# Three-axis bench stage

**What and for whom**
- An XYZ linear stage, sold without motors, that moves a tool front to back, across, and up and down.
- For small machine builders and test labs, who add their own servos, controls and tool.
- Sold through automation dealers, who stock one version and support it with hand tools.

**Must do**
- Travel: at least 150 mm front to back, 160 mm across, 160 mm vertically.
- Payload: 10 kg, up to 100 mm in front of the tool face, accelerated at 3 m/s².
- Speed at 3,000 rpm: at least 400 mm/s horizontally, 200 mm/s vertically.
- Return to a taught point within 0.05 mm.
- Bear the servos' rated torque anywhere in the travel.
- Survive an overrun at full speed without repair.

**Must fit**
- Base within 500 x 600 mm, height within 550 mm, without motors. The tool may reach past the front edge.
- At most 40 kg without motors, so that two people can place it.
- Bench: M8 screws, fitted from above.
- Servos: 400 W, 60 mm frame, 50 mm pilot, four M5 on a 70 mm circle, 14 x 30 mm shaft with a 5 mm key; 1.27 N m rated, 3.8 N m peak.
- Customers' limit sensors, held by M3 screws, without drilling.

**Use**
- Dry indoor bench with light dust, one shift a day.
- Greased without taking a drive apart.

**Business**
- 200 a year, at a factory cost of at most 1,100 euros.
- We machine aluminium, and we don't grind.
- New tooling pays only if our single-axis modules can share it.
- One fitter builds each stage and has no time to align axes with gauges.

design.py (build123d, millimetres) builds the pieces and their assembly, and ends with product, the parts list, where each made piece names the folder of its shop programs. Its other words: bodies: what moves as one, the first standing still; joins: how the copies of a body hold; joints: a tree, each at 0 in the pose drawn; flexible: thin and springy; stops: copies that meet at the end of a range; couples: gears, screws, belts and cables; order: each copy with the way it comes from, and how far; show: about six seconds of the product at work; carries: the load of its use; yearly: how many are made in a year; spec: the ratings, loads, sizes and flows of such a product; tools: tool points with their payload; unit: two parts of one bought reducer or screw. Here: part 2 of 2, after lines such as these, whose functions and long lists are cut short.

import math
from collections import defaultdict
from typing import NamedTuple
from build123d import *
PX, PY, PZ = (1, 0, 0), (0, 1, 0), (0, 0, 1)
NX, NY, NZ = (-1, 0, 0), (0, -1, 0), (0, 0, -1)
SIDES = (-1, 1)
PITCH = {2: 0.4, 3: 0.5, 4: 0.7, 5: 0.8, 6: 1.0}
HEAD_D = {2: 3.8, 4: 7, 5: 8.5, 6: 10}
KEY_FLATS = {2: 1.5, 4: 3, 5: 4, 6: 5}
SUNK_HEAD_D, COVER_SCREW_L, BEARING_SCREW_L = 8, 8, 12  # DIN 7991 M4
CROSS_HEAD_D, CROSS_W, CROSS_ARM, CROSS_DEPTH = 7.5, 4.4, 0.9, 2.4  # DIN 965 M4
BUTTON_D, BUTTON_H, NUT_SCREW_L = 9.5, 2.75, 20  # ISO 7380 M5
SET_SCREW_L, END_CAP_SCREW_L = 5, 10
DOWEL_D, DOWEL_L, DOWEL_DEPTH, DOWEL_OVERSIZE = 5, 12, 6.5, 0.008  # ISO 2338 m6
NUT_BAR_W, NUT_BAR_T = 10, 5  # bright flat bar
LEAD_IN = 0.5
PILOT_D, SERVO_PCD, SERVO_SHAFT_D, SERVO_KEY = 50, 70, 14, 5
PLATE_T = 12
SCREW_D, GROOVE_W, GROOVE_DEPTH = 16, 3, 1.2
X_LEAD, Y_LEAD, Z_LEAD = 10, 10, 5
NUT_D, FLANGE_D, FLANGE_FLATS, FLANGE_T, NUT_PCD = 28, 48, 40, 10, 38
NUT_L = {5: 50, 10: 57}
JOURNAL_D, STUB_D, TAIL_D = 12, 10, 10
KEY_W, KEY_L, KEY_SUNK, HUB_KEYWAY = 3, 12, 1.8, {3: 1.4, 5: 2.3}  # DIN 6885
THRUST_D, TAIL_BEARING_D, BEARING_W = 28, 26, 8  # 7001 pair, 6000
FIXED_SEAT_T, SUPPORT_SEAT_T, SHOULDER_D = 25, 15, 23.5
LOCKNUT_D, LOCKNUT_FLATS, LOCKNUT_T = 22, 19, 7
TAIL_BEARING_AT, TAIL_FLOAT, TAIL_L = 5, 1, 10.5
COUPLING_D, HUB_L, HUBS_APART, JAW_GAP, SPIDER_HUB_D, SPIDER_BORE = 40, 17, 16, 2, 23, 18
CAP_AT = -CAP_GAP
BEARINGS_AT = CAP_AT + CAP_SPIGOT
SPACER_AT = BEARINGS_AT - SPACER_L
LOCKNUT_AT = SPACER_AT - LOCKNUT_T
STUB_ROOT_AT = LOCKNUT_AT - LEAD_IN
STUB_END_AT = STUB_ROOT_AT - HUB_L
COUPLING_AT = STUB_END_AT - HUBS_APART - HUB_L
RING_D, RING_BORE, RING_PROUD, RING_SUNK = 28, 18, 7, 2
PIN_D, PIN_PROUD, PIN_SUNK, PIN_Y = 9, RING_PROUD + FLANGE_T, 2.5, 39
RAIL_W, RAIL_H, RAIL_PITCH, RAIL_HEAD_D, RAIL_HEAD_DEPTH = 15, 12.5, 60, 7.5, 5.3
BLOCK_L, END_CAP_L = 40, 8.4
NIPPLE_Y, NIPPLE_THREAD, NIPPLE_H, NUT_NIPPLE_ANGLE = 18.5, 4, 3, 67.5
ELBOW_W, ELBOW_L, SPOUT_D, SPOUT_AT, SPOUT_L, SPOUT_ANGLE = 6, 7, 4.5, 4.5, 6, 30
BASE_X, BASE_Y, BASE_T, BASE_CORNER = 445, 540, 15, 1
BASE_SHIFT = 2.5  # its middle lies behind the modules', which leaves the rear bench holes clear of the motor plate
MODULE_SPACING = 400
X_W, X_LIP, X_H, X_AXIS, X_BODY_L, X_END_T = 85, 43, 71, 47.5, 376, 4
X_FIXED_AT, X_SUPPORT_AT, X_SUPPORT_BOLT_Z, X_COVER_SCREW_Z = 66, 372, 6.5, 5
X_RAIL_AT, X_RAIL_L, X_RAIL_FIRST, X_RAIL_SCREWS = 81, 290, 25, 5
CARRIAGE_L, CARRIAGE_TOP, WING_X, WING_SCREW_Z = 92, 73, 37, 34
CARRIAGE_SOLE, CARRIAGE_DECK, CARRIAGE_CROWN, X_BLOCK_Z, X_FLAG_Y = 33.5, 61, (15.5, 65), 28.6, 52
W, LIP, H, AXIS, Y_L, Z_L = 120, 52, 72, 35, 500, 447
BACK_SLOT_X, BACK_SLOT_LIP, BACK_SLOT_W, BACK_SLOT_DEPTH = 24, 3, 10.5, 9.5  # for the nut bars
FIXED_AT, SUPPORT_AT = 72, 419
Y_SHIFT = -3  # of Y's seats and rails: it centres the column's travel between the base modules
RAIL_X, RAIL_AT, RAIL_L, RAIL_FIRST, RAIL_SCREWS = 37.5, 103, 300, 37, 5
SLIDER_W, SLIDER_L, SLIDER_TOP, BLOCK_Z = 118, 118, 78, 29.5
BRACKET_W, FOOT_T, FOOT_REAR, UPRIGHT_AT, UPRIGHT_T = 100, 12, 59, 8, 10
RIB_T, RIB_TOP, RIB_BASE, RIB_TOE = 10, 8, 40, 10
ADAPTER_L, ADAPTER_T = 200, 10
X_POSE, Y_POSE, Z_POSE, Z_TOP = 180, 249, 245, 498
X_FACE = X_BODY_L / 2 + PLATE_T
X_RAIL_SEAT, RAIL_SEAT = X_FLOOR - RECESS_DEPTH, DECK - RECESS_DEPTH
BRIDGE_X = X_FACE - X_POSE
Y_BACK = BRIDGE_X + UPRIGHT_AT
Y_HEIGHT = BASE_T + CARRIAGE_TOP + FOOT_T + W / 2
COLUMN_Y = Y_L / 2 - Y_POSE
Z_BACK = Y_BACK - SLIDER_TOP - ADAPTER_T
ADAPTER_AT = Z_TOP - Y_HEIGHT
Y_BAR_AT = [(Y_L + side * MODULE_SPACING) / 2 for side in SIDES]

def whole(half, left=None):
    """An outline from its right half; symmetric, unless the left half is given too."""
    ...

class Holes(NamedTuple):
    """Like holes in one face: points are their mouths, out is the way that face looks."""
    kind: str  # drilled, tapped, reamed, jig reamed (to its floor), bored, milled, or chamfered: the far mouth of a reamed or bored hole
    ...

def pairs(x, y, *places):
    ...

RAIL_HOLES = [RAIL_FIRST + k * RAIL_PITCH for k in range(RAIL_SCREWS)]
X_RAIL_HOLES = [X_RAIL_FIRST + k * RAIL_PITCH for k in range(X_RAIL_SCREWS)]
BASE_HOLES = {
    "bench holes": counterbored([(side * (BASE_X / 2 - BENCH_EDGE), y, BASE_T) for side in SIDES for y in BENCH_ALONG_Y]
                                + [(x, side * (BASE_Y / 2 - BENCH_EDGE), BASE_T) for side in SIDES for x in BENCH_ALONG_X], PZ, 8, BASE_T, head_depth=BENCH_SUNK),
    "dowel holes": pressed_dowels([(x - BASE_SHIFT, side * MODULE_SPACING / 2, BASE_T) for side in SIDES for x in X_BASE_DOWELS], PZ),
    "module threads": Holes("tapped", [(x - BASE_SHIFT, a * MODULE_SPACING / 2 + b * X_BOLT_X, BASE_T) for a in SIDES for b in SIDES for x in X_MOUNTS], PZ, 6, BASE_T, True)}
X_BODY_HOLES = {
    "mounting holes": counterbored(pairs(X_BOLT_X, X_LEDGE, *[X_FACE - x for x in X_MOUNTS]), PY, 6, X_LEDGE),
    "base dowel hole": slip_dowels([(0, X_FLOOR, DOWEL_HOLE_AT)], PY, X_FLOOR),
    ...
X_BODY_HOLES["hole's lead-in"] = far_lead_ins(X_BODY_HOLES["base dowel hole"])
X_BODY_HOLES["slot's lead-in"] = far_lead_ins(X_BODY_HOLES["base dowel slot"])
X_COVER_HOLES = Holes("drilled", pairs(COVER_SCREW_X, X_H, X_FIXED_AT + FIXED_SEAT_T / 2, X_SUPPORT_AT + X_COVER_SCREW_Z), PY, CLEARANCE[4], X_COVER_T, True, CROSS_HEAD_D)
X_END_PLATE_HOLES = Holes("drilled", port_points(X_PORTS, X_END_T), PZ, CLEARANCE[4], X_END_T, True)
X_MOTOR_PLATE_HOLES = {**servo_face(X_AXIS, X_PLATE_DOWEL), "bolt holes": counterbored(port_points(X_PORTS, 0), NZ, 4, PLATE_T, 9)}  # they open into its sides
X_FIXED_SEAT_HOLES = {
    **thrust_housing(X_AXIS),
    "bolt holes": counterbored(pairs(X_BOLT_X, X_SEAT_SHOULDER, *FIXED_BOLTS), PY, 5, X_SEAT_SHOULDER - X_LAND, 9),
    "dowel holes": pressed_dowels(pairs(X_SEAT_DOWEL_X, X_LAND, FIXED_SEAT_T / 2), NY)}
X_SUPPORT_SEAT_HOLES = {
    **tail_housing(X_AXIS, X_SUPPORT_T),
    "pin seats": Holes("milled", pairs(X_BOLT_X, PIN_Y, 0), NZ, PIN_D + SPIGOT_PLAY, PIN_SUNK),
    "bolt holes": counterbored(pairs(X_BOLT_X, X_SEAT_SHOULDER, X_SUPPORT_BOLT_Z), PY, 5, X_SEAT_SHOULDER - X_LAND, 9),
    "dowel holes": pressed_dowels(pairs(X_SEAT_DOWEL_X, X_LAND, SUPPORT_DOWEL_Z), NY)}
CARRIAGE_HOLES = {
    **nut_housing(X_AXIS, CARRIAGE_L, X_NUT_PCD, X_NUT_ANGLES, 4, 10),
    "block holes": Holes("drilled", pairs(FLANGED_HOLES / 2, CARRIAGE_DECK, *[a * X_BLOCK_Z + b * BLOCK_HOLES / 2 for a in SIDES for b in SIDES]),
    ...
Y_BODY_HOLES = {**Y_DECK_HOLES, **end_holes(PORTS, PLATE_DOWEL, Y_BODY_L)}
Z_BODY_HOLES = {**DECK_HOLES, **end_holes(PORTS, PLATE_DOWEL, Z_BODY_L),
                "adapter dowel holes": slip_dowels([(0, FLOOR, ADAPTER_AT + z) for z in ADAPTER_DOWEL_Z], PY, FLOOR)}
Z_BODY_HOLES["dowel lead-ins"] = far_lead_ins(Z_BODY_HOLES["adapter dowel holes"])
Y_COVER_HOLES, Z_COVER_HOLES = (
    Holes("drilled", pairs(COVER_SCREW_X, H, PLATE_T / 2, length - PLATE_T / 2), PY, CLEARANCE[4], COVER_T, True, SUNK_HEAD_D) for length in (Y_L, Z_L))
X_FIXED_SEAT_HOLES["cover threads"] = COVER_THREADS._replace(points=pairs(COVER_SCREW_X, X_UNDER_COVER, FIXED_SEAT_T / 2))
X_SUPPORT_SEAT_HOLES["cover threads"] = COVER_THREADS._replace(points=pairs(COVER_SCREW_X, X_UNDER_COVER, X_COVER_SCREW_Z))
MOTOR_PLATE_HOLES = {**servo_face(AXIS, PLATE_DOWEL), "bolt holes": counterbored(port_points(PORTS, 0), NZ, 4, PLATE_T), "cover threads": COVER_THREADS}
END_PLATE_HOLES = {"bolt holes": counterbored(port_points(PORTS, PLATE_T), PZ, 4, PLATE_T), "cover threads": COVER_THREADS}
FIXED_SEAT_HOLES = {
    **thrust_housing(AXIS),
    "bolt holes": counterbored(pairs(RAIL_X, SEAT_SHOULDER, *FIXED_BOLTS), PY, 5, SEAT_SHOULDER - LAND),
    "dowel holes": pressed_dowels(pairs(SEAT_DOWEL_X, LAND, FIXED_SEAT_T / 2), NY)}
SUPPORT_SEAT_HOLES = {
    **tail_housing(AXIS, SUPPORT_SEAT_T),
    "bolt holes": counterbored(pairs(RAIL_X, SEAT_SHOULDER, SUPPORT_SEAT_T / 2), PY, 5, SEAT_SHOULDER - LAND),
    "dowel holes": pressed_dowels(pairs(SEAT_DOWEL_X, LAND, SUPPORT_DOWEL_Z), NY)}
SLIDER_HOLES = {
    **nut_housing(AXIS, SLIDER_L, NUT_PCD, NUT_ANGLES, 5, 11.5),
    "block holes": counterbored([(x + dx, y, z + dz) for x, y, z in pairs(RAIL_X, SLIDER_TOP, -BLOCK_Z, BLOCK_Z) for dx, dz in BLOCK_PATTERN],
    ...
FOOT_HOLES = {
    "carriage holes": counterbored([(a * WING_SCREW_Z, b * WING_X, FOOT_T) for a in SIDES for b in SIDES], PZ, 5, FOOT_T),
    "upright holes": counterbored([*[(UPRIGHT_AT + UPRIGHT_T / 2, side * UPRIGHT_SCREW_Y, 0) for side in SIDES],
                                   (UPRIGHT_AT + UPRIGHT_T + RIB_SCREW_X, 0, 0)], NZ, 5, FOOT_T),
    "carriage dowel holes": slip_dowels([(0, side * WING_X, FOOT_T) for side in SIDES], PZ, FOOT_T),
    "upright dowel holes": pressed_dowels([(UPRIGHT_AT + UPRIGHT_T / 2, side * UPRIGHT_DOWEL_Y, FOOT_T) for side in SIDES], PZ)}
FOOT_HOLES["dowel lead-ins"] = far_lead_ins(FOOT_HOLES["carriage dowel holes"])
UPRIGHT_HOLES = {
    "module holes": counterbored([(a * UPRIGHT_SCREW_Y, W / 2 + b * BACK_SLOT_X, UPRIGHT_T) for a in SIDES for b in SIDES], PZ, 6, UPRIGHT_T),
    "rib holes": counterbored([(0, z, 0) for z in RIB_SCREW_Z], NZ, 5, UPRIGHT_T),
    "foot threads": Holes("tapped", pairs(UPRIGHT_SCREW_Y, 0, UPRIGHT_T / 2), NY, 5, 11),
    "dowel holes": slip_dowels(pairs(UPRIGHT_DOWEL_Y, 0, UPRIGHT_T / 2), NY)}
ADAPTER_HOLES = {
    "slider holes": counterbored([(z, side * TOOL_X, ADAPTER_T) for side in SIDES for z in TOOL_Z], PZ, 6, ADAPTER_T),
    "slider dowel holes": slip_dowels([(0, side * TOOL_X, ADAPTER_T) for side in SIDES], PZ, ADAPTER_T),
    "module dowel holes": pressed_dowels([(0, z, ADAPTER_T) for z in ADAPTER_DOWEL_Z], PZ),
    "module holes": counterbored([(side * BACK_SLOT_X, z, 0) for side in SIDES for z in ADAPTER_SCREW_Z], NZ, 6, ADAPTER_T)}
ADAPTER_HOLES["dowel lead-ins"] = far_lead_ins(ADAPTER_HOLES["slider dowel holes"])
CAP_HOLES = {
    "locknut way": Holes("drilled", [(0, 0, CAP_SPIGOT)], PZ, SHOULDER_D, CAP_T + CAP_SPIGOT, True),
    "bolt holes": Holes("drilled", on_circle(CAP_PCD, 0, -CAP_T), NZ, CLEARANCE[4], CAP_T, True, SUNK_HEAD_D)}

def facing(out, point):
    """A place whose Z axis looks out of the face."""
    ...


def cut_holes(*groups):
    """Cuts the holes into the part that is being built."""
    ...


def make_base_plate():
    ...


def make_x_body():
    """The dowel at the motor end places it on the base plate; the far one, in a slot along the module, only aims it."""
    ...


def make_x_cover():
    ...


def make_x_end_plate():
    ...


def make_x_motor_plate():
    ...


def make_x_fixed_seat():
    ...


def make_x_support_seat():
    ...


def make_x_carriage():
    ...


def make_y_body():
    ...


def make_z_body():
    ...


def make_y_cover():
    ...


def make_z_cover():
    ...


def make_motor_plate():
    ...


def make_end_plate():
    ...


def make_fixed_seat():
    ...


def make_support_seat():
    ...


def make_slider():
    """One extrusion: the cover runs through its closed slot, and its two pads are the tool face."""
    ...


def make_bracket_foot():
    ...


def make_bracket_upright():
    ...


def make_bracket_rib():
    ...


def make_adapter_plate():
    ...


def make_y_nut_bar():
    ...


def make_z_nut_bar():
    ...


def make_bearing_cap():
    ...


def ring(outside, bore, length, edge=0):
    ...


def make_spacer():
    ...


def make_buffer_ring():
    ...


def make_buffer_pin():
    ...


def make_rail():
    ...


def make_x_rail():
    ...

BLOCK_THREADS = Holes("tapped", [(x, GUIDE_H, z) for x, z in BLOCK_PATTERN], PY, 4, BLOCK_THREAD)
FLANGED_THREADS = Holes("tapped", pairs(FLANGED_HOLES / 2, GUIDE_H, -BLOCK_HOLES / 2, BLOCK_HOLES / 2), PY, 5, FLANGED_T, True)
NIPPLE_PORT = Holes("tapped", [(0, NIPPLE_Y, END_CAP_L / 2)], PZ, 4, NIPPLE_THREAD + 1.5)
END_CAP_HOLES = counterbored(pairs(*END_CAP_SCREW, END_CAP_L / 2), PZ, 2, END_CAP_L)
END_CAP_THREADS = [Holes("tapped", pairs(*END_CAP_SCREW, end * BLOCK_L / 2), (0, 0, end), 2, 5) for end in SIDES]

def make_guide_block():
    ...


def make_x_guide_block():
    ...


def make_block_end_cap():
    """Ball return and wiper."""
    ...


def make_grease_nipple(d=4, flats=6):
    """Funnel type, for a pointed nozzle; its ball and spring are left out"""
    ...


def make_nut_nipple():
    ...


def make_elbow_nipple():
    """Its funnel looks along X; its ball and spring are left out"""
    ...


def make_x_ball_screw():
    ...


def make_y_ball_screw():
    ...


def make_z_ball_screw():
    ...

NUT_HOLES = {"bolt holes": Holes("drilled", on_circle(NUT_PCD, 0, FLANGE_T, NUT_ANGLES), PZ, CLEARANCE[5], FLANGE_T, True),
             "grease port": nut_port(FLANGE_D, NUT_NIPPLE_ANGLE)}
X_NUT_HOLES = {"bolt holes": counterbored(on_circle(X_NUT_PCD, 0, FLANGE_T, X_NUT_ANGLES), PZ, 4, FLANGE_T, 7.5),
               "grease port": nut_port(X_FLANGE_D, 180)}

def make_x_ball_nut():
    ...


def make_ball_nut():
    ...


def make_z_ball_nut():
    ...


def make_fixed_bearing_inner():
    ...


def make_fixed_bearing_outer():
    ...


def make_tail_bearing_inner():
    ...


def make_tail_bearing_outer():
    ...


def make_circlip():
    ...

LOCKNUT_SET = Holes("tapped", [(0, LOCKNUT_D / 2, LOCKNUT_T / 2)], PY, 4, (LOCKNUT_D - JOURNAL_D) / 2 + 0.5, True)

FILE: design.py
SCREW_HUB_SET, MOTOR_HUB_SET = (
    Holes("tapped", [(0, COUPLING_D / 2, HUB_L / 2)], PY, 4, (COUPLING_D - bore) / 2 + 0.5, True) for bore in (STUB_D, SERVO_SHAFT_D))


def make_locknut():
    """The brass pad between its set screw and the thread is left out"""
    with BuildPart() as part:
        with BuildSketch():
            Circle(LOCKNUT_D / 2)
            Rectangle(LOCKNUT_FLATS, LOCKNUT_D + 1, mode=Mode.INTERSECT)
            Circle(JOURNAL_D / 2, mode=Mode.SUBTRACT)
        extrude(amount=LOCKNUT_T)
        cut_holes(LOCKNUT_SET)
    return part.part


def jaws(count, start, z):
    """Sectors of 30 degrees round the spider's hub."""
    reach = COUPLING_D * math.tan(math.radians(15))
    with BuildSketch(Plane.XY.offset(z)) as sketch:
        with PolarLocations(0, count, start):
            Polygon((0, 0), (COUPLING_D, -reach), (COUPLING_D, reach), align=None)
        Circle(COUPLING_D / 2, mode=Mode.INTERSECT)
        Circle(SPIDER_HUB_D / 2, mode=Mode.SUBTRACT)
    return sketch.sketch


def coupling_hub(bore, key, jaw_sketch, set_thread):
    with BuildPart() as part:
        with BuildSketch():
            Circle(COUPLING_D / 2)
            Circle(bore / 2, mode=Mode.SUBTRACT)
            with Locations((-bore / 2, 0)):
                Rectangle(2 * HUB_KEYWAY[key], key, mode=Mode.SUBTRACT)  # keyway, DIN 6885
        extrude(amount=HUB_L)
        extrude(jaw_sketch, HUBS_APART - JAW_GAP)
        cut_holes(set_thread)
    return part.part


def make_motor_hub():
    return coupling_hub(SERVO_SHAFT_D, SERVO_KEY, jaws(3, 0, HUB_L), MOTOR_HUB_SET)


def make_screw_hub():
    return coupling_hub(STUB_D, KEY_W, jaws(3, 60, JAW_GAP - HUBS_APART), SCREW_HUB_SET)


def make_spider():
    """On X the end of the servo's shaft stands in its bore."""
    with BuildPart() as part:
        with BuildSketch(Plane.XY.offset(JAW_GAP)):
            Circle(COUPLING_D / 2 - 0.25)
            Circle(SPIDER_BORE / 2, mode=Mode.SUBTRACT)
        extrude(amount=HUBS_APART - 2 * JAW_GAP)
        extrude(jaws(6, 0, 0), HUBS_APART, mode=Mode.SUBTRACT)
    return part.part


def make_key():
    with BuildPart() as part:
        with BuildSketch(Plane.YZ):
            SlotOverall(KEY_L, KEY_W, rotation=90)
        extrude(amount=-KEY_W)
    return part.part


def make_dowel():
    return ring(DOWEL_D + DOWEL_OVERSIZE, 0, DOWEL_L, LEAD_IN)


def socket_screw(d, length, head, flats, socket_depth):
    """head: its outline from the shank to the rim of the top face, as (radius, z)."""
    top, point = head[-1][1], min(0.12 * d, 0.6)
    with BuildPart() as part:
        with BuildSketch(Plane.XZ):
            Polygon((0, -length), (d / 2 - point, -length), (d / 2, point - length), *head, (0, top), align=None)
        revolve(axis=Axis.Z)
        with BuildSketch(Plane.XY.offset(top)):
            RegularPolygon(flats / 2, 6, major_radius=False)
        extrude(amount=-socket_depth, mode=Mode.SUBTRACT)
    return part.part


def make_cap_screw(d, length):
    r = HEAD_D[d] / 2
    return socket_screw(d, length, [(d / 2, 0), (r, 0), (r, 0.9 * d), (0.9 * r, d)], KEY_FLATS[d], 0.55 * d)


def make_sunk_screw(length):
    return socket_screw(4, length, [(2, 2 - SUNK_HEAD_D / 2), (SUNK_HEAD_D / 2, 0)], 2.5, 1.8)


def make_x_cover_screw():
    """Countersunk, with a cross recess."""
    rim = CROSS_HEAD_D / 2
    with BuildPart() as part:
        with BuildSketch(Plane.XZ):
            Polygon((0, -COVER_SCREW_L), (1.5, -COVER_SCREW_L), (2, 0.5 - COVER_SCREW_L), (2, 2 - rim), (rim, 0), (0, 0), align=None)
        revolve(axis=Axis.Z)
        for plane in (Plane.XZ, Plane.YZ):
            with BuildSketch(plane):
                Polygon(*whole([(CROSS_ARM, -CROSS_DEPTH), (CROSS_W / 2, 0)]), align=None)
            extrude(amount=CROSS_ARM / 2, both=True, mode=Mode.SUBTRACT)
    return part.part


def make_nut_screw():
    """Its low head stays behind the squeezed buffer."""
    rim, crown = (BUTTON_D / 2, 0.4), (1.9, BUTTON_H)
    with BuildPart() as part:
        with BuildSketch(Plane.XZ):
            with BuildLine():
                Polyline(crown, (0, BUTTON_H), (0, -NUT_SCREW_L), (1.9, -NUT_SCREW_L), (2.5, 0.6 - NUT_SCREW_L), (2.5, 0), (BUTTON_D / 2, 0), rim)
                ThreePointArc(rim, (4.3, 1.1), crown)
            make_face()
        revolve(axis=Axis.Z)
        with BuildSketch(Plane.XY.offset(BUTTON_H)):
            RegularPolygon(1.5, 6, major_radius=False)
        extrude(amount=-1.65, mode=Mode.SUBTRACT)
    return part.part


def make_set_screw():
    return socket_screw(4, SET_SCREW_L, [(2, 0)], 2, 2)


# ================================================================ Where each copy goes, and in what order
WORLD = Location()
BASE_PLACE = Pos(BASE_SHIFT, 0, 0)
X_FRAMES = [Plane((X_FACE, side * MODULE_SPACING / 2, BASE_T), x_dir=NY, z_dir=NX).location for side in (1, -1)]
Y_FRAME = Plane((Y_BACK, Y_L / 2, Y_HEIGHT), x_dir=PZ, z_dir=NY).location
Z_FRAME = Plane((Z_BACK, COLUMN_Y, Z_TOP), x_dir=NY, z_dir=NZ).location
ADAPTER_PLACE = Plane((Z_BACK + ADAPTER_T, COLUMN_Y, Y_HEIGHT), x_dir=NY, z_dir=NX).location

places, bodies, joins = defaultdict(list), defaultdict(list), []


def turned(frame, way):
    """A direction of that frame, in the product's."""
    return [round(v, 4) for v in (frame * Pos(*way)).position - frame.position]


def head_seats(holes):
    return [facing(holes.out, p) * Pos(0, 0, -holes.head_depth) for p in holes.points]


def new_copy(piece, place, body):
    places[piece].append(place)
    bodies[body].append(f"{piece}-{len(places[piece])}")
    return bodies[body][-1]


class Bench:
    """The steps of one sub-assembly, given in its own frame. Copies belong to its body unless another is named."""

    def __init__(self, frame, body):
        self.frame, self.body, self.steps = frame, body, []

    def step(self, names, way, travel):
        self.steps.append({"put": names, "from": turned(self.frame, way), "travel": travel} if self.steps else {"put": names})
        return names

    def put(self, piece, spots, way=PY, travel=100, body=None):
        return self.step([new_copy(piece, self.frame * spot, body or self.body) for spot in spots], way, travel)

    def put_unit(self, parts, way, travel):
        return self.step([new_copy(piece, self.frame * spot, body) for piece, spot, body in parts], way, travel)

    def put_group(self, name, aside, way, travel):
        """What was built on another bench goes in as one."""
        self.steps.append({"group": name, "steps": aside.steps})
        self.step([f"@{name}"], way, travel)

    def screw(self, piece, holes, at=WORLD, body=None):
        """A screw in each of the holes of the piece that stands there."""
        return self.put(piece, [at * seat for seat in head_seats(holes)], turned(at, holes.out), 60, body)

    def dowel(self, holes, holder, at=WORLD, body=None):
        spots = [at * facing(holes.out, p) * Pos(0, 0, -DOWEL_DEPTH) for p in holes.points]
        joins.extend([pin, holder, "press"] for pin in self.put("Dowel", spots, turned(at, holes.out), 30, body))


class Module(Bench):
    """A linear module: its housing is body, its carriage belongs to mover, and its screw is a body of its own."""

    def __init__(self, name, frame, body, mover, axis, fixed_at, support_at, pose, carriage_l, lead):
        super().__init__(frame, body)
        self.name, self.mover, self.rotor, self.axis, self.lead = name, mover, f"{name} screw", axis, lead
        self.fixed, self.support, self.carriage = Pos(0, 0, fixed_at), Pos(0, 0, support_at), Pos(0, 0, pose)
        self.flange_at = pose + carriage_l / 2
        self.range = [self.flange_at + FLANGE_T + RING_PROUD - support_at, pose - carriage_l / 2 - RING_PROUD - FIXED_SEAT_T - fixed_at]

    def on_axis(self, seat, z):
        return seat * Pos(0, self.axis, z)

    def guide(self, rail_piece, start, holes, block_piece, block_z, outward=0):
        """A rail, and two blocks slid on from its far end, each with a nipple on its outer end cap.
        outward: the side gap through which elbow nipples look."""
        self.put(rail_piece, [Pos(*start)])
        self.put("Screw M4x14", [Pos(*start) * facing(PY, (0, RAIL_H - RAIL_HEAD_DEPTH, z)) for z in holes])
        for side in SIDES:
            block = self.carriage * Pos(*start[:2], side * block_z)
            caps = {end: block * Rot(0, 90 - 90 * end, 0) * Pos(0, 0, (BLOCK_L + END_CAP_L) / 2) for end in SIDES}
            port = caps[side] * Pos(*NIPPLE_PORT.points[0])
            nipple = ("Elbow nipple", port * Rot(0, 0, 90 - outward * side * (90 - SPOUT_ANGLE))) if outward else ("Grease nipple", port)
            self.put_unit([(block_piece, block, self.mover), *[("Block end cap", cap, self.mover) for cap in caps.values()],
                           *[("End cap screw", cap * seat, self.mover) for cap in caps.values() for seat in head_seats(END_CAP_HOLES)],
                           (*nipple, self.mover)], PZ, 350)

    def seat(self, piece, holes, place, ring_at, way):
        """A bearing seat on a bench of its own, with its dowels and buffers. The ring meets the nut or the carriage, the pins the carriage."""
        aside = Bench(self.frame * place, self.body)
        seat, = aside.put(piece, [WORLD])
        aside.dowel(holes["dowel holes"], seat)
        buffers = aside.put("Buffer ring", [Pos(0, self.axis, ring_at)], way, 20) if ring_at else []
        if "pin seats" in holes:
            buffers = buffers + aside.put("Buffer pin", [Pos(x, y, -PIN_PROUD) for x, y, _ in holes["pin seats"].points], way, 20)
        joins.extend([name, seat, "glue"] for name in buffers)
        return aside, buffers[0]

    def fixed_seat(self, piece, holes):
        aside, self.near_buffer = self.seat(piece, holes, self.fixed, FIXED_SEAT_T - RING_SUNK, PZ)
        return aside

    def support_seat(self, piece, holes, driven=True):
        aside, self.far_buffer = self.seat(piece, holes, self.support, -RING_PROUD if driven else None, NZ)
        return aside

    def drive_train(self, carriage_piece, nut_piece, nut_holes, nut_screw, fixed_seat, support_seat):
        """Carriage, seats, bearings and coupling are built up on the ball screw; the whole is then lowered onto the blocks and into the dowel holes."""
        def at(z):
            return self.on_axis(self.fixed, z)

        def set_screw(z, shaft_d):
            drive.put("Set screw", [at(z) * facing(PY, (0, shaft_d / 2 + SET_SCREW_L, 0))], PY, 50, self.rotor)

        def bearing(aside, name, z, way):
            aside.put_unit([(f"{name} inner", Pos(0, self.axis, z), self.rotor), (f"{name} outer", Pos(0, self.axis, z), self.body)], way, 40)

        drive, nut = Bench(self.frame, self.body), Pos(0, self.axis, self.flange_at)
        self.ball_screw, self.nut = drive.put_unit([(f"{self.name} ball screw", at(0), self.rotor), (nut_piece, nut, self.mover)], PZ, 0)
        self.slider, = drive.put(carriage_piece, [self.carriage], NZ, 300, self.mover)
        drive.screw(nut_screw, nut_holes["bolt holes"], nut, self.mover)
        drive.screw("Nut nipple", nut_holes["grease port"], nut, self.mover)
        for z in (BEARINGS_AT + BEARING_W, BEARINGS_AT):
            bearing(fixed_seat, "Fixed bearing", z, NZ)
        drive.put_group(f"{self.name} fixed end", fixed_seat, NZ, 80)
        drive.put("Spacer", [at(SPACER_AT)], NZ, body=self.rotor)
        drive.put("Locknut", [at(LOCKNUT_AT)], NZ, body=self.rotor)
        set_screw(LOCKNUT_AT + LOCKNUT_T / 2, JOURNAL_D)
        drive.put("Bearing cap", [at(CAP_AT)], NZ)
        drive.screw("Bearing cap screw", CAP_HOLES["bolt holes"], at(CAP_AT))
        drive.put("Key", [at(STUB_END_AT + HUB_L / 2) * Pos(KEY_SUNK - STUB_D / 2, 0, 0)], NX, 10, self.rotor)
        drive.put_unit([("Screw hub", at(STUB_END_AT), self.rotor), ("Spider", at(COUPLING_AT + HUB_L), self.rotor), ("Motor hub", at(COUPLING_AT), self.rotor)], NZ, 80)
        set_screw(STUB_END_AT + HUB_L / 2, STUB_D)
        set_screw(COUPLING_AT + HUB_L / 2, SERVO_SHAFT_D)
        bearing(support_seat, "Tail bearing", TAIL_BEARING_AT, PZ)
        drive.put_group(f"{self.name} floating end", support_seat, PZ, 60)
        clip, = drive.put("Circlip", [self.on_axis(self.support, TAIL_BEARING_AT + BEARING_W)], PZ, body=self.rotor)
        joins.append([clip, self.ball_screw, "snap"])
        self.put_group(f"{self.name} drive", drive, PY, 100)

    def motor_plate(self, piece, holes, housing, housing_holes):
        self.dowel(housing_holes["plate dowel holes"], housing)
        self.put(piece, [WORLD], NZ)
        self.screw("Screw M4x16", holes["bolt holes"])


def base_module(frame, driven):
    """The left one is driven."""
    m = Module("X", frame, "frame", "bridge", X_AXIS, X_FIXED_AT, X_SUPPORT_AT, X_POSE, CARRIAGE_L, X_LEAD)
    m.steps = order
    housing, = m.put("X body", [WORLD])
    m.screw("Screw M6x20", X_BODY_HOLES["mounting holes"])
    # A block bears 0.4 kN under the payload, 3.6 kN with rated thrust at the tool's farthest corner, and 10.7 kN in a stall there.
    m.guide("X rail", (0, X_RAIL_SEAT, X_RAIL_AT), X_RAIL_HOLES, "X guide block", X_BLOCK_Z, outward=-1 if driven else 1)
    fixed, support = m.fixed_seat("X fixed seat", X_FIXED_SEAT_HOLES), m.support_seat("X support seat", X_SUPPORT_SEAT_HOLES, driven)
    if driven:
        m.drive_train("X carriage", "X ball nut", X_NUT_HOLES, "Screw M4x14", fixed, support)
    else:
        m.put_group("idle rear seat", fixed, PY, 100)
        m.put_group("idle front seat", support, PY, 100)
        m.slider, = m.put("X carriage", [m.carriage], body=m.mover)
    m.screw("Screw M5x35", CARRIAGE_HOLES["block holes"], m.carriage, m.mover)
    m.screw("Screw M5x40", X_FIXED_SEAT_HOLES["bolt holes"], m.fixed)
    m.screw("Screw M5x40", X_SUPPORT_SEAT_HOLES["bolt holes"], m.support)
    m.dowel(CARRIAGE_HOLES["dowel holes"], m.slider, m.carriage, m.mover)
    ends = [Pos(0, 0, PLATE_T + X_BODY_L)]
    if driven:
        m.motor_plate("X motor plate", X_MOTOR_PLATE_HOLES, housing, X_BODY_HOLES)
    else:
        ends.append(Pos(0, 0, PLATE_T) * Rot(0, 180, 0))
    for end in ends:
        m.put("X end plate", [end], turned(end, PZ))
        m.screw("Screw M4x12", X_END_PLATE_HOLES, end)
    m.put("X cover", [WORLD])
    m.screw("X cover screw", X_COVER_HOLES)
    return m


def wide_module(name, frame, body, mover, length, pose, lead, nut_piece, body_holes, cover_holes, bar_places, shift=0):
    """Its blocks and nut are greased with the cover drawn out, which takes four screws."""
    m = Module(name, frame, body, mover, AXIS, FIXED_AT + shift, SUPPORT_AT + shift, pose, SLIDER_L, lead)
    housing, = m.put(f"{name} body", [WORLD])
    for z in bar_places:
        m.put(f"{name} nut bar", [Pos(p) for p in pairs(BACK_SLOT_X, BACK_SLOT_LIP + NUT_BAR_T / 2, z)], PZ if z > length / 2 else NZ, 220)
        m.put("Set screw", [facing(NY, p) for p in pairs(BACK_SLOT_X, BACK_SLOT_DEPTH - SET_SCREW_L, z)], NY, 30)
    for side in SIDES:
        m.guide("Rail", (side * RAIL_X, RAIL_SEAT, RAIL_AT + shift), RAIL_HOLES, "Guide block", BLOCK_Z)
    m.drive_train("Slider", nut_piece, NUT_HOLES, "Nut screw", m.fixed_seat("Fixed seat", FIXED_SEAT_HOLES), m.support_seat("Support seat", SUPPORT_SEAT_HOLES))
    m.screw("Screw M4x10", SLIDER_HOLES["block holes"], m.carriage, mover)
    m.screw("Screw M5x25", FIXED_SEAT_HOLES["bolt holes"], m.fixed)
    m.screw("Screw M5x25", SUPPORT_SEAT_HOLES["bolt holes"], m.support)
    m.motor_plate("Motor plate", MOTOR_PLATE_HOLES, housing, body_holes)
    end = Pos(0, 0, length - PLATE_T)
    m.put("End plate", [end], PZ)
    m.screw("Screw M4x16", END_PLATE_HOLES["bolt holes"], end)
    m.put(f"{name} cover", [WORLD], NZ, length + 20)
    m.screw("Cover screw", cover_holes)
    return m


def bracket(name, side):
    """Foot, upright and rib are dowelled and screwed together, then set on a carriage. Gives the upright's place."""
    b = Bench(Pos(BRIDGE_X, side * MODULE_SPACING / 2, BASE_T + CARRIAGE_TOP), "bridge")
    upright = Plane((UPRIGHT_AT, 0, FOOT_T), x_dir=PY, z_dir=PX).location
    foot, = b.put("Bracket foot", [WORLD])
    b.dowel(FOOT_HOLES["upright dowel holes"], foot)
    b.put("Bracket upright", [upright], PZ)
    b.put("Bracket rib", [Plane((UPRIGHT_AT + UPRIGHT_T, RIB_T / 2, FOOT_T), x_dir=PX, z_dir=NY).location], PX)
    b.screw("Screw M5x16", UPRIGHT_HOLES["rib holes"], upright)
    b.screw("Screw M5x16", FOOT_HOLES["upright holes"])
    gantry.put_group(name, b, PZ, 60)
    gantry.screw("Screw M5x16", FOOT_HOLES["carriage holes"], b.frame, "bridge")
    return b.frame * upright


gantry = Bench(WORLD, "frame")
order = gantry.steps
base, = gantry.put("Base plate", [BASE_PLACE])
gantry.dowel(BASE_HOLES["dowel holes"], base, BASE_PLACE)
x_module = base_module(X_FRAMES[0], driven=True)
base_module(X_FRAMES[1], driven=False)
uprights = [bracket("left bracket", 1), bracket("right bracket", -1)]
y_module = wide_module("Y", Y_FRAME, "bridge", "column", Y_L, Y_POSE, Y_LEAD, "Ball nut", Y_BODY_HOLES, Y_COVER_HOLES, Y_BAR_AT, Y_SHIFT)
gantry.put_group("Y module", y_module, PZ, 150)
for upright_place in uprights:
    gantry.screw("Screw M6x12", UPRIGHT_HOLES["module holes"], upright_place, "bridge")
gantry.dowel(SLIDER_HOLES["dowel holes"], y_module.slider, Y_FRAME * y_module.carriage, "column")
adapter, = gantry.put("Adapter plate", [ADAPTER_PLACE], NX, body="column")
gantry.screw("Screw M6x12", ADAPTER_HOLES["slider holes"], ADAPTER_PLACE, "column")
gantry.dowel(ADAPTER_HOLES["module dowel holes"], adapter, ADAPTER_PLACE, "column")
z_module = wide_module("Z", Z_FRAME, "column", "tool slider", Z_L, Z_POSE, Z_LEAD, "Z ball nut", Z_BODY_HOLES, Z_COVER_HOLES, [ADAPTER_AT])
gantry.put_group("Z module", z_module, NX, 200)
gantry.screw("Screw M6x12", ADAPTER_HOLES["module holes"], ADAPTER_PLACE, "column")
AXES = (x_module, y_module, z_module)


def copies(piece, part):
    return [place * part for place in places[piece]]


if __name__ == "__main__":
    assembly = Compound(children=[
        *copies("Base plate", make_base_plate()),  # Base plate
        *copies("X body", make_x_body()),  # X body
        *copies("X cover", make_x_cover()),  # X cover
        *copies("X end plate", make_x_end_plate()),  # X end plate
        *copies("X motor plate", make_x_motor_plate()),  # X motor plate
        *copies("X fixed seat", make_x_fixed_seat()),  # X fixed seat
        *copies("X support seat", make_x_support_seat()),  # X support seat
        *copies("X carriage", make_x_carriage()),  # X carriage
        *copies("Bracket foot", make_bracket_foot()),  # Bracket foot
        *copies("Bracket upright", make_bracket_upright()),  # Bracket upright
        *copies("Bracket rib", make_bracket_rib()),  # Bracket rib
        *copies("Y body", make_y_body()),  # Y body
        *copies("Z body", make_z_body()),  # Z body
        *copies("Y cover", make_y_cover()),  # Y cover
        *copies("Z cover", make_z_cover()),  # Z cover
        *copies("Motor plate", make_motor_plate()),  # Motor plate
        *copies("End plate", make_end_plate()),  # End plate
        *copies("Fixed seat", make_fixed_seat()),  # Fixed seat
        *copies("Support seat", make_support_seat()),  # Support seat
        *copies("Slider", make_slider()),  # Slider
        *copies("Adapter plate", make_adapter_plate()),  # Adapter plate
        *copies("Y nut bar", make_y_nut_bar()),  # Y nut bar
        *copies("Z nut bar", make_z_nut_bar()),  # Z nut bar
        *copies("Bearing cap", make_bearing_cap()),  # Bearing cap
        *copies("Spacer", make_spacer()),  # Spacer
        *copies("Buffer ring", make_buffer_ring()),  # Buffer ring
        *copies("Buffer pin", make_buffer_pin()),  # Buffer pin
        *copies("X rail", make_x_rail()),  # X rail
        *copies("Rail", make_rail()),  # Rail
        *copies("X guide block", make_x_guide_block()),  # X guide block
        *copies("Guide block", make_guide_block()),  # Guide block
        *copies("Block end cap", make_block_end_cap()),  # Block end cap
        *copies("End cap screw", make_cap_screw(2, END_CAP_SCREW_L)),  # End cap screw
        *copies("Grease nipple", make_grease_nipple()),  # Grease nipple
        *copies("Elbow nipple", make_elbow_nipple()),  # Elbow nipple
        *copies("X ball screw", make_x_ball_screw()),  # X ball screw
        *copies("Y ball screw", make_y_ball_screw()),  # Y ball screw
        *copies("Z ball screw", make_z_ball_screw()),  # Z ball screw
        *copies("X ball nut", make_x_ball_nut()),  # X ball nut
        *copies("Ball nut", make_ball_nut()),  # Ball nut
        *copies("Z ball nut", make_z_ball_nut()),  # Z ball nut
        *copies("Nut nipple", make_nut_nipple()),  # Nut nipple
        *copies("Fixed bearing inner", make_fixed_bearing_inner()),  # Fixed bearing inner
        *copies("Fixed bearing outer", make_fixed_bearing_outer()),  # Fixed bearing outer
        *copies("Tail bearing inner", make_tail_bearing_inner()),  # Tail bearing inner
        *copies("Tail bearing outer", make_tail_bearing_outer()),  # Tail bearing outer
        *copies("Circlip", make_circlip()),  # Circlip
        *copies("Locknut", make_locknut()),  # Locknut
        *copies("Motor hub", make_motor_hub()),  # Motor hub
        *copies("Spider", make_spider()),  # Spider
        *copies("Screw hub", make_screw_hub()),  # Screw hub
        *copies("Key", make_key()),  # Key
        *copies("Dowel", make_dowel()),  # Dowel
        *copies("Set screw", make_set_screw()),  # Set screw
        *copies("X cover screw", make_x_cover_screw()),  # X cover screw
        *copies("Cover screw", make_sunk_screw(COVER_SCREW_L)),  # Cover screw
        *copies("Bearing cap screw", make_sunk_screw(BEARING_SCREW_L)),  # Bearing cap screw
        *copies("Nut screw", make_nut_screw()),  # Nut screw
        *copies("Screw M4x10", make_cap_screw(4, 10)),  # Screw M4x10
        *copies("Screw M4x12", make_cap_screw(4, 12)),  # Screw M4x12
        *copies("Screw M4x14", make_cap_screw(4, 14)),  # Screw M4x14
        *copies("Screw M4x16", make_cap_screw(4, 16)),  # Screw M4x16
        *copies("Screw M5x16", make_cap_screw(5, 16)),  # Screw M5x16
        *copies("Screw M5x25", make_cap_screw(5, 25)),  # Screw M5x25
        *copies("Screw M5x35", make_cap_screw(5, 35)),  # Screw M5x35
        *copies("Screw M5x40", make_cap_screw(5, 40)),  # Screw M5x40
        *copies("Screw M6x12", make_cap_screw(6, 12)),  # Screw M6x12
        *copies("Screw M6x20", make_cap_screw(6, 20)),  # Screw M6x20
    ])

# ================================================================ Product
PLATE_ALLOY, PROFILE_ALLOY, STEEL = "aluminium 6061-T6", "aluminium 6063-T6", "free-cutting steel 11SMnPb30"
FLAT_BAR, RUBBER = "mild steel S235", "TPU"  # the buffers are polyurethane, 90 Shore A
GUIDE = "linear guide EG15, profile rail with ball blocks"
COUPLING = "jaw coupling 40 x 50, 17 N m, keyed bores 14 and 10"
ANGULAR_BEARING = "angular contact ball bearing 7001 2RS, 12 x 28 x 8, matched for preload back to back"
BALL_SCREW = {lead: f"ball screw SFU16{lead:02d} C7, preloaded, machined ends" for lead in NUT_L}
X_BALL_SCREW = f"ball screw {SCREW_D} x {X_LEAD} C7, preloaded, compact four-hole nut, machined ends"
PAYLOAD_KG, OVERHANG, ACCELERATION = 10, 100, 3
RATED_TORQUE, PEAK_TORQUE, EFFICIENCY = 1.27, 3.8, 0.9
TOOL_POINT = Vector(Z_BACK - SLIDER_TOP, COLUMN_Y, Z_TOP - Z_POSE)


def thrust(lead):
    return round(2000 * math.pi * RATED_TORQUE * EFFICIENCY / lead, -1)


def made(material, finish, *names):
    return {name: {"folder": name.lower().replace(" ", "_"), "material": material, "finish": finish} for name in names}


def bought(name, grams, threads=(), material="steel", finish="steel"):
    return {"bought": name, "material": material, "finish": finish, "grams": grams, "threads": list(threads)}


def inside_threads(*groups):
    return [{"male": False, "d": h.d, "pitch": PITCH[h.d], "from": p, "to": Vector(p) - Vector(h.out) * h.depth} for h in groups for p in h.points]


def sunk_screw(length, grams):
    return bought(f"countersunk socket screw DIN 7991 M4x{length}", grams, axial_thread(True, 4, PITCH[4], -2, -length), finish="zinc steel")


def axial_thread(male, d, pitch, start, end):
    return [{"male": male, "d": d, "pitch": pitch, "from": [0, 0, start], "to": [0, 0, end]}]


LOCK_THREAD = axial_thread(True, JOURNAL_D, 1, STUB_ROOT_AT, SPACER_AT + 2)

product = {
    "name": "XYZ ball-screw gantry stage, 120 series",
    "yearly": 200,
    "pieces": {
        **made(PLATE_ALLOY, "aluminium", "Base plate"),
        **made(PROFILE_ALLOY, "anodised aluminium", "X body", "Y body", "Z body", "X cover", "Y cover", "Z cover", "X carriage", "Slider"),
        **made(PLATE_ALLOY, "anodised aluminium", "X end plate", "X motor plate", "X fixed seat", "X support seat", "Motor plate", "End plate",
               "Fixed seat", "Support seat", "Bracket foot", "Bracket upright", "Bracket rib", "Adapter plate"),
        **made(STEEL, "blackened steel", "Bearing cap", "Spacer"),
        **made(FLAT_BAR, "blackened steel", "Y nut bar", "Z nut bar"),
        **made(RUBBER, "black rubber", "Buffer ring", "Buffer pin"),
        "X rail": bought(GUIDE, 363),
        "Rail": bought(GUIDE, 375),
        "X guide block": bought(GUIDE, 195, inside_threads(FLANGED_THREADS, *END_CAP_THREADS)),
        "Guide block": bought(GUIDE, 140, inside_threads(BLOCK_THREADS, *END_CAP_THREADS)),
        "Block end cap": bought(GUIDE, 5, inside_threads(NIPPLE_PORT), "acetal (POM)", "#a3201c plastic"),
        "End cap screw": bought(GUIDE, 0.4, axial_thread(True, 2, PITCH[2], 0, -END_CAP_SCREW_L), finish="blackened steel"),
        "Grease nipple": bought(GUIDE, 1, axial_thread(True, 4, PITCH[4], 0, -NIPPLE_THREAD)),
        "Elbow nipple": bought(GUIDE, 2, axial_thread(True, 4, PITCH[4], 0, -NIPPLE_THREAD)),
        "X ball screw": bought(X_BALL_SCREW, 470, LOCK_THREAD),
        "Y ball screw": bought(BALL_SCREW[Y_LEAD], 535, LOCK_THREAD),
        "Z ball screw": bought(BALL_SCREW[Z_LEAD], 510, LOCK_THREAD),
        "X ball nut": bought(X_BALL_SCREW, 225, inside_threads(X_NUT_HOLES["grease port"])),
        "Ball nut": bought(BALL_SCREW[Y_LEAD], 255, inside_threads(NUT_HOLES["grease port"])),
        "Z ball nut": bought(BALL_SCREW[Z_LEAD], 230, inside_threads(NUT_HOLES["grease port"])),
        "Nut nipple": bought("funnel grease nipple M6", 1.5, axial_thread(True, 6, PITCH[6], 0, -NIPPLE_THREAD)),
        "Fixed bearing inner": bought(ANGULAR_BEARING, 7),
        "Fixed bearing outer": bought(ANGULAR_BEARING, 15),
        "Tail bearing inner": {"bought": "BEARING 6000"},
        "Tail bearing outer": {"bought": "BEARING 6000"},
        "Circlip": {**bought("circlip DIN 471 10 x 1", 0.3, material="spring steel", finish="blackened steel"), "flexible": True},
        "Locknut": bought("bearing locknut M12 x 1", 15, axial_thread(False, JOURNAL_D, 1, 0, LOCKNUT_T) + inside_threads(LOCKNUT_SET), finish="blackened steel"),
        "Motor hub": bought(COUPLING, 58, inside_threads(MOTOR_HUB_SET), "aluminium", "aluminium"),
        "Spider": bought(COUPLING, 8, material="TPU", finish="#b5281e plastic"),
        "Screw hub": bought(COUPLING, 61, inside_threads(SCREW_HUB_SET), "aluminium", "aluminium"),
        "Key": bought(f"parallel key DIN 6885 A {KEY_W} x {KEY_W} x {KEY_L}", 0.8),
        "Dowel": {"bought": f"ISO2338 {DOWEL_D}x{DOWEL_L}"},
        "Set screw": {"bought": f"ISO4026 M4x{SET_SCREW_L}"},
        "X cover screw": bought(f"countersunk cross recess screw DIN 965 M4x{COVER_SCREW_L}", 0.8, axial_thread(True, 4, PITCH[4], -2, -COVER_SCREW_L), finish="zinc steel"),
        "Cover screw": sunk_screw(COVER_SCREW_L, 0.9),
        "Bearing cap screw": sunk_screw(BEARING_SCREW_L, 1.2),
        "Nut screw": {"bought": f"ISO7380 M5x{NUT_SCREW_L}", "finish": "zinc steel"},
        **{name: {"bought": name.replace("Screw", "ISO4762"), "finish": "zinc steel"} for name in places if name.startswith("Screw M")},
    },
    "bodies": bodies,
    "joins": joins,
    # Bare axes: the buyer fits a 400 W servo to each motor face and wires it, so the stage has no drives and no cables.
    # At 3000 rpm and 1.27 N m, X and Y give 500 mm/s and 720 N, Z gives 250 mm/s and 1440 N.
    # The ball screws don't lock themselves: the Z servo must have a spring-applied brake, for the rated payload asks 0.09 N m of it.
    # The buyer bolts the plate to a bench before fitting the servos, and guards the moving axes. Each axis counts positive towards its motor face.
    "joints": [
        *[{"name": m.name, "type": "slide", "on": m.body, "moves": m.mover, "at": (m.frame * m.on_axis(m.carriage, 0)).position,
           "axis": turned(m.frame, NZ), "range": m.range} for m in AXES],
        *[{"name": m.rotor, "type": "hinge", "on": m.body, "moves": m.rotor, "at": (m.frame * m.on_axis(m.fixed, 0)).position,
           "axis": turned(m.frame, NZ)} for m in AXES],
    ],
    "couples": [{"follows": m.rotor, "drive": m.name, "ratio": -360 / m.lead, "between": [m.ball_screw, m.nut], "unit": True} for m in AXES],
    "stops": [{"joint": m.name, "at": at, "between": pair}
              for m in AXES for at, pair in zip(m.range, ([m.nut, m.far_buffer], [m.slider, m.near_buffer]))],
    "tools": [{"on": z_module.slider, "at": TOOL_POINT, "payload_kg": PAYLOAD_KG}],
    # Dowels and datum faces set every axis: rails and carriages are held against their datum flanks while their screws are tightened.
    # Only each nut's flange finds its own place: it is tightened with the carriage at the fixed seat, before end plates and cover go on.
    "order": order,
    "show": [
        {"move": {"X": -120, "Y": 80, "Z": 70}, "seconds": 1.2},
        {"move": {"Z": -90}, "seconds": 0.8},
        {"move": {"Z": 70}, "seconds": 0.8},
        {"move": {"X": 35, "Y": -85}, "seconds": 1.2},
        {"move": {"Z": -90}, "seconds": 0.8},
        {"move": {"Z": 0}, "seconds": 0.5},
        {"move": {"X": 0, "Y": 0}, "seconds": 0.8},
    ],
    "carries": [{"on": [z_module.slider], "newtons": 10 * PAYLOAD_KG}],
    "spec": {
        "size": [BASE_X, BASE_Y, Z_TOP],
        "grams": 30000,
        "mates": [[name, f"PCD {SERVO_PCD}"] for name in ("X motor plate-1", "Motor plate-1", "Motor plate-2")],
        "loads": [
            {"on": z_module.slider, "newtons": PAYLOAD_KG * (9.8 + ACCELERATION), "way": NZ, "at": TOOL_POINT - Vector(OVERHANG, 0, 0)},
            *[{"on": z_module.slider, "newtons": thrust(m.lead), "way": turned(m.frame, NZ), "at": TOOL_POINT} for m in AXES],
            *[{"joint": m.rotor, "newton_metres": PEAK_TORQUE} for m in AXES],
        ],
    },
}
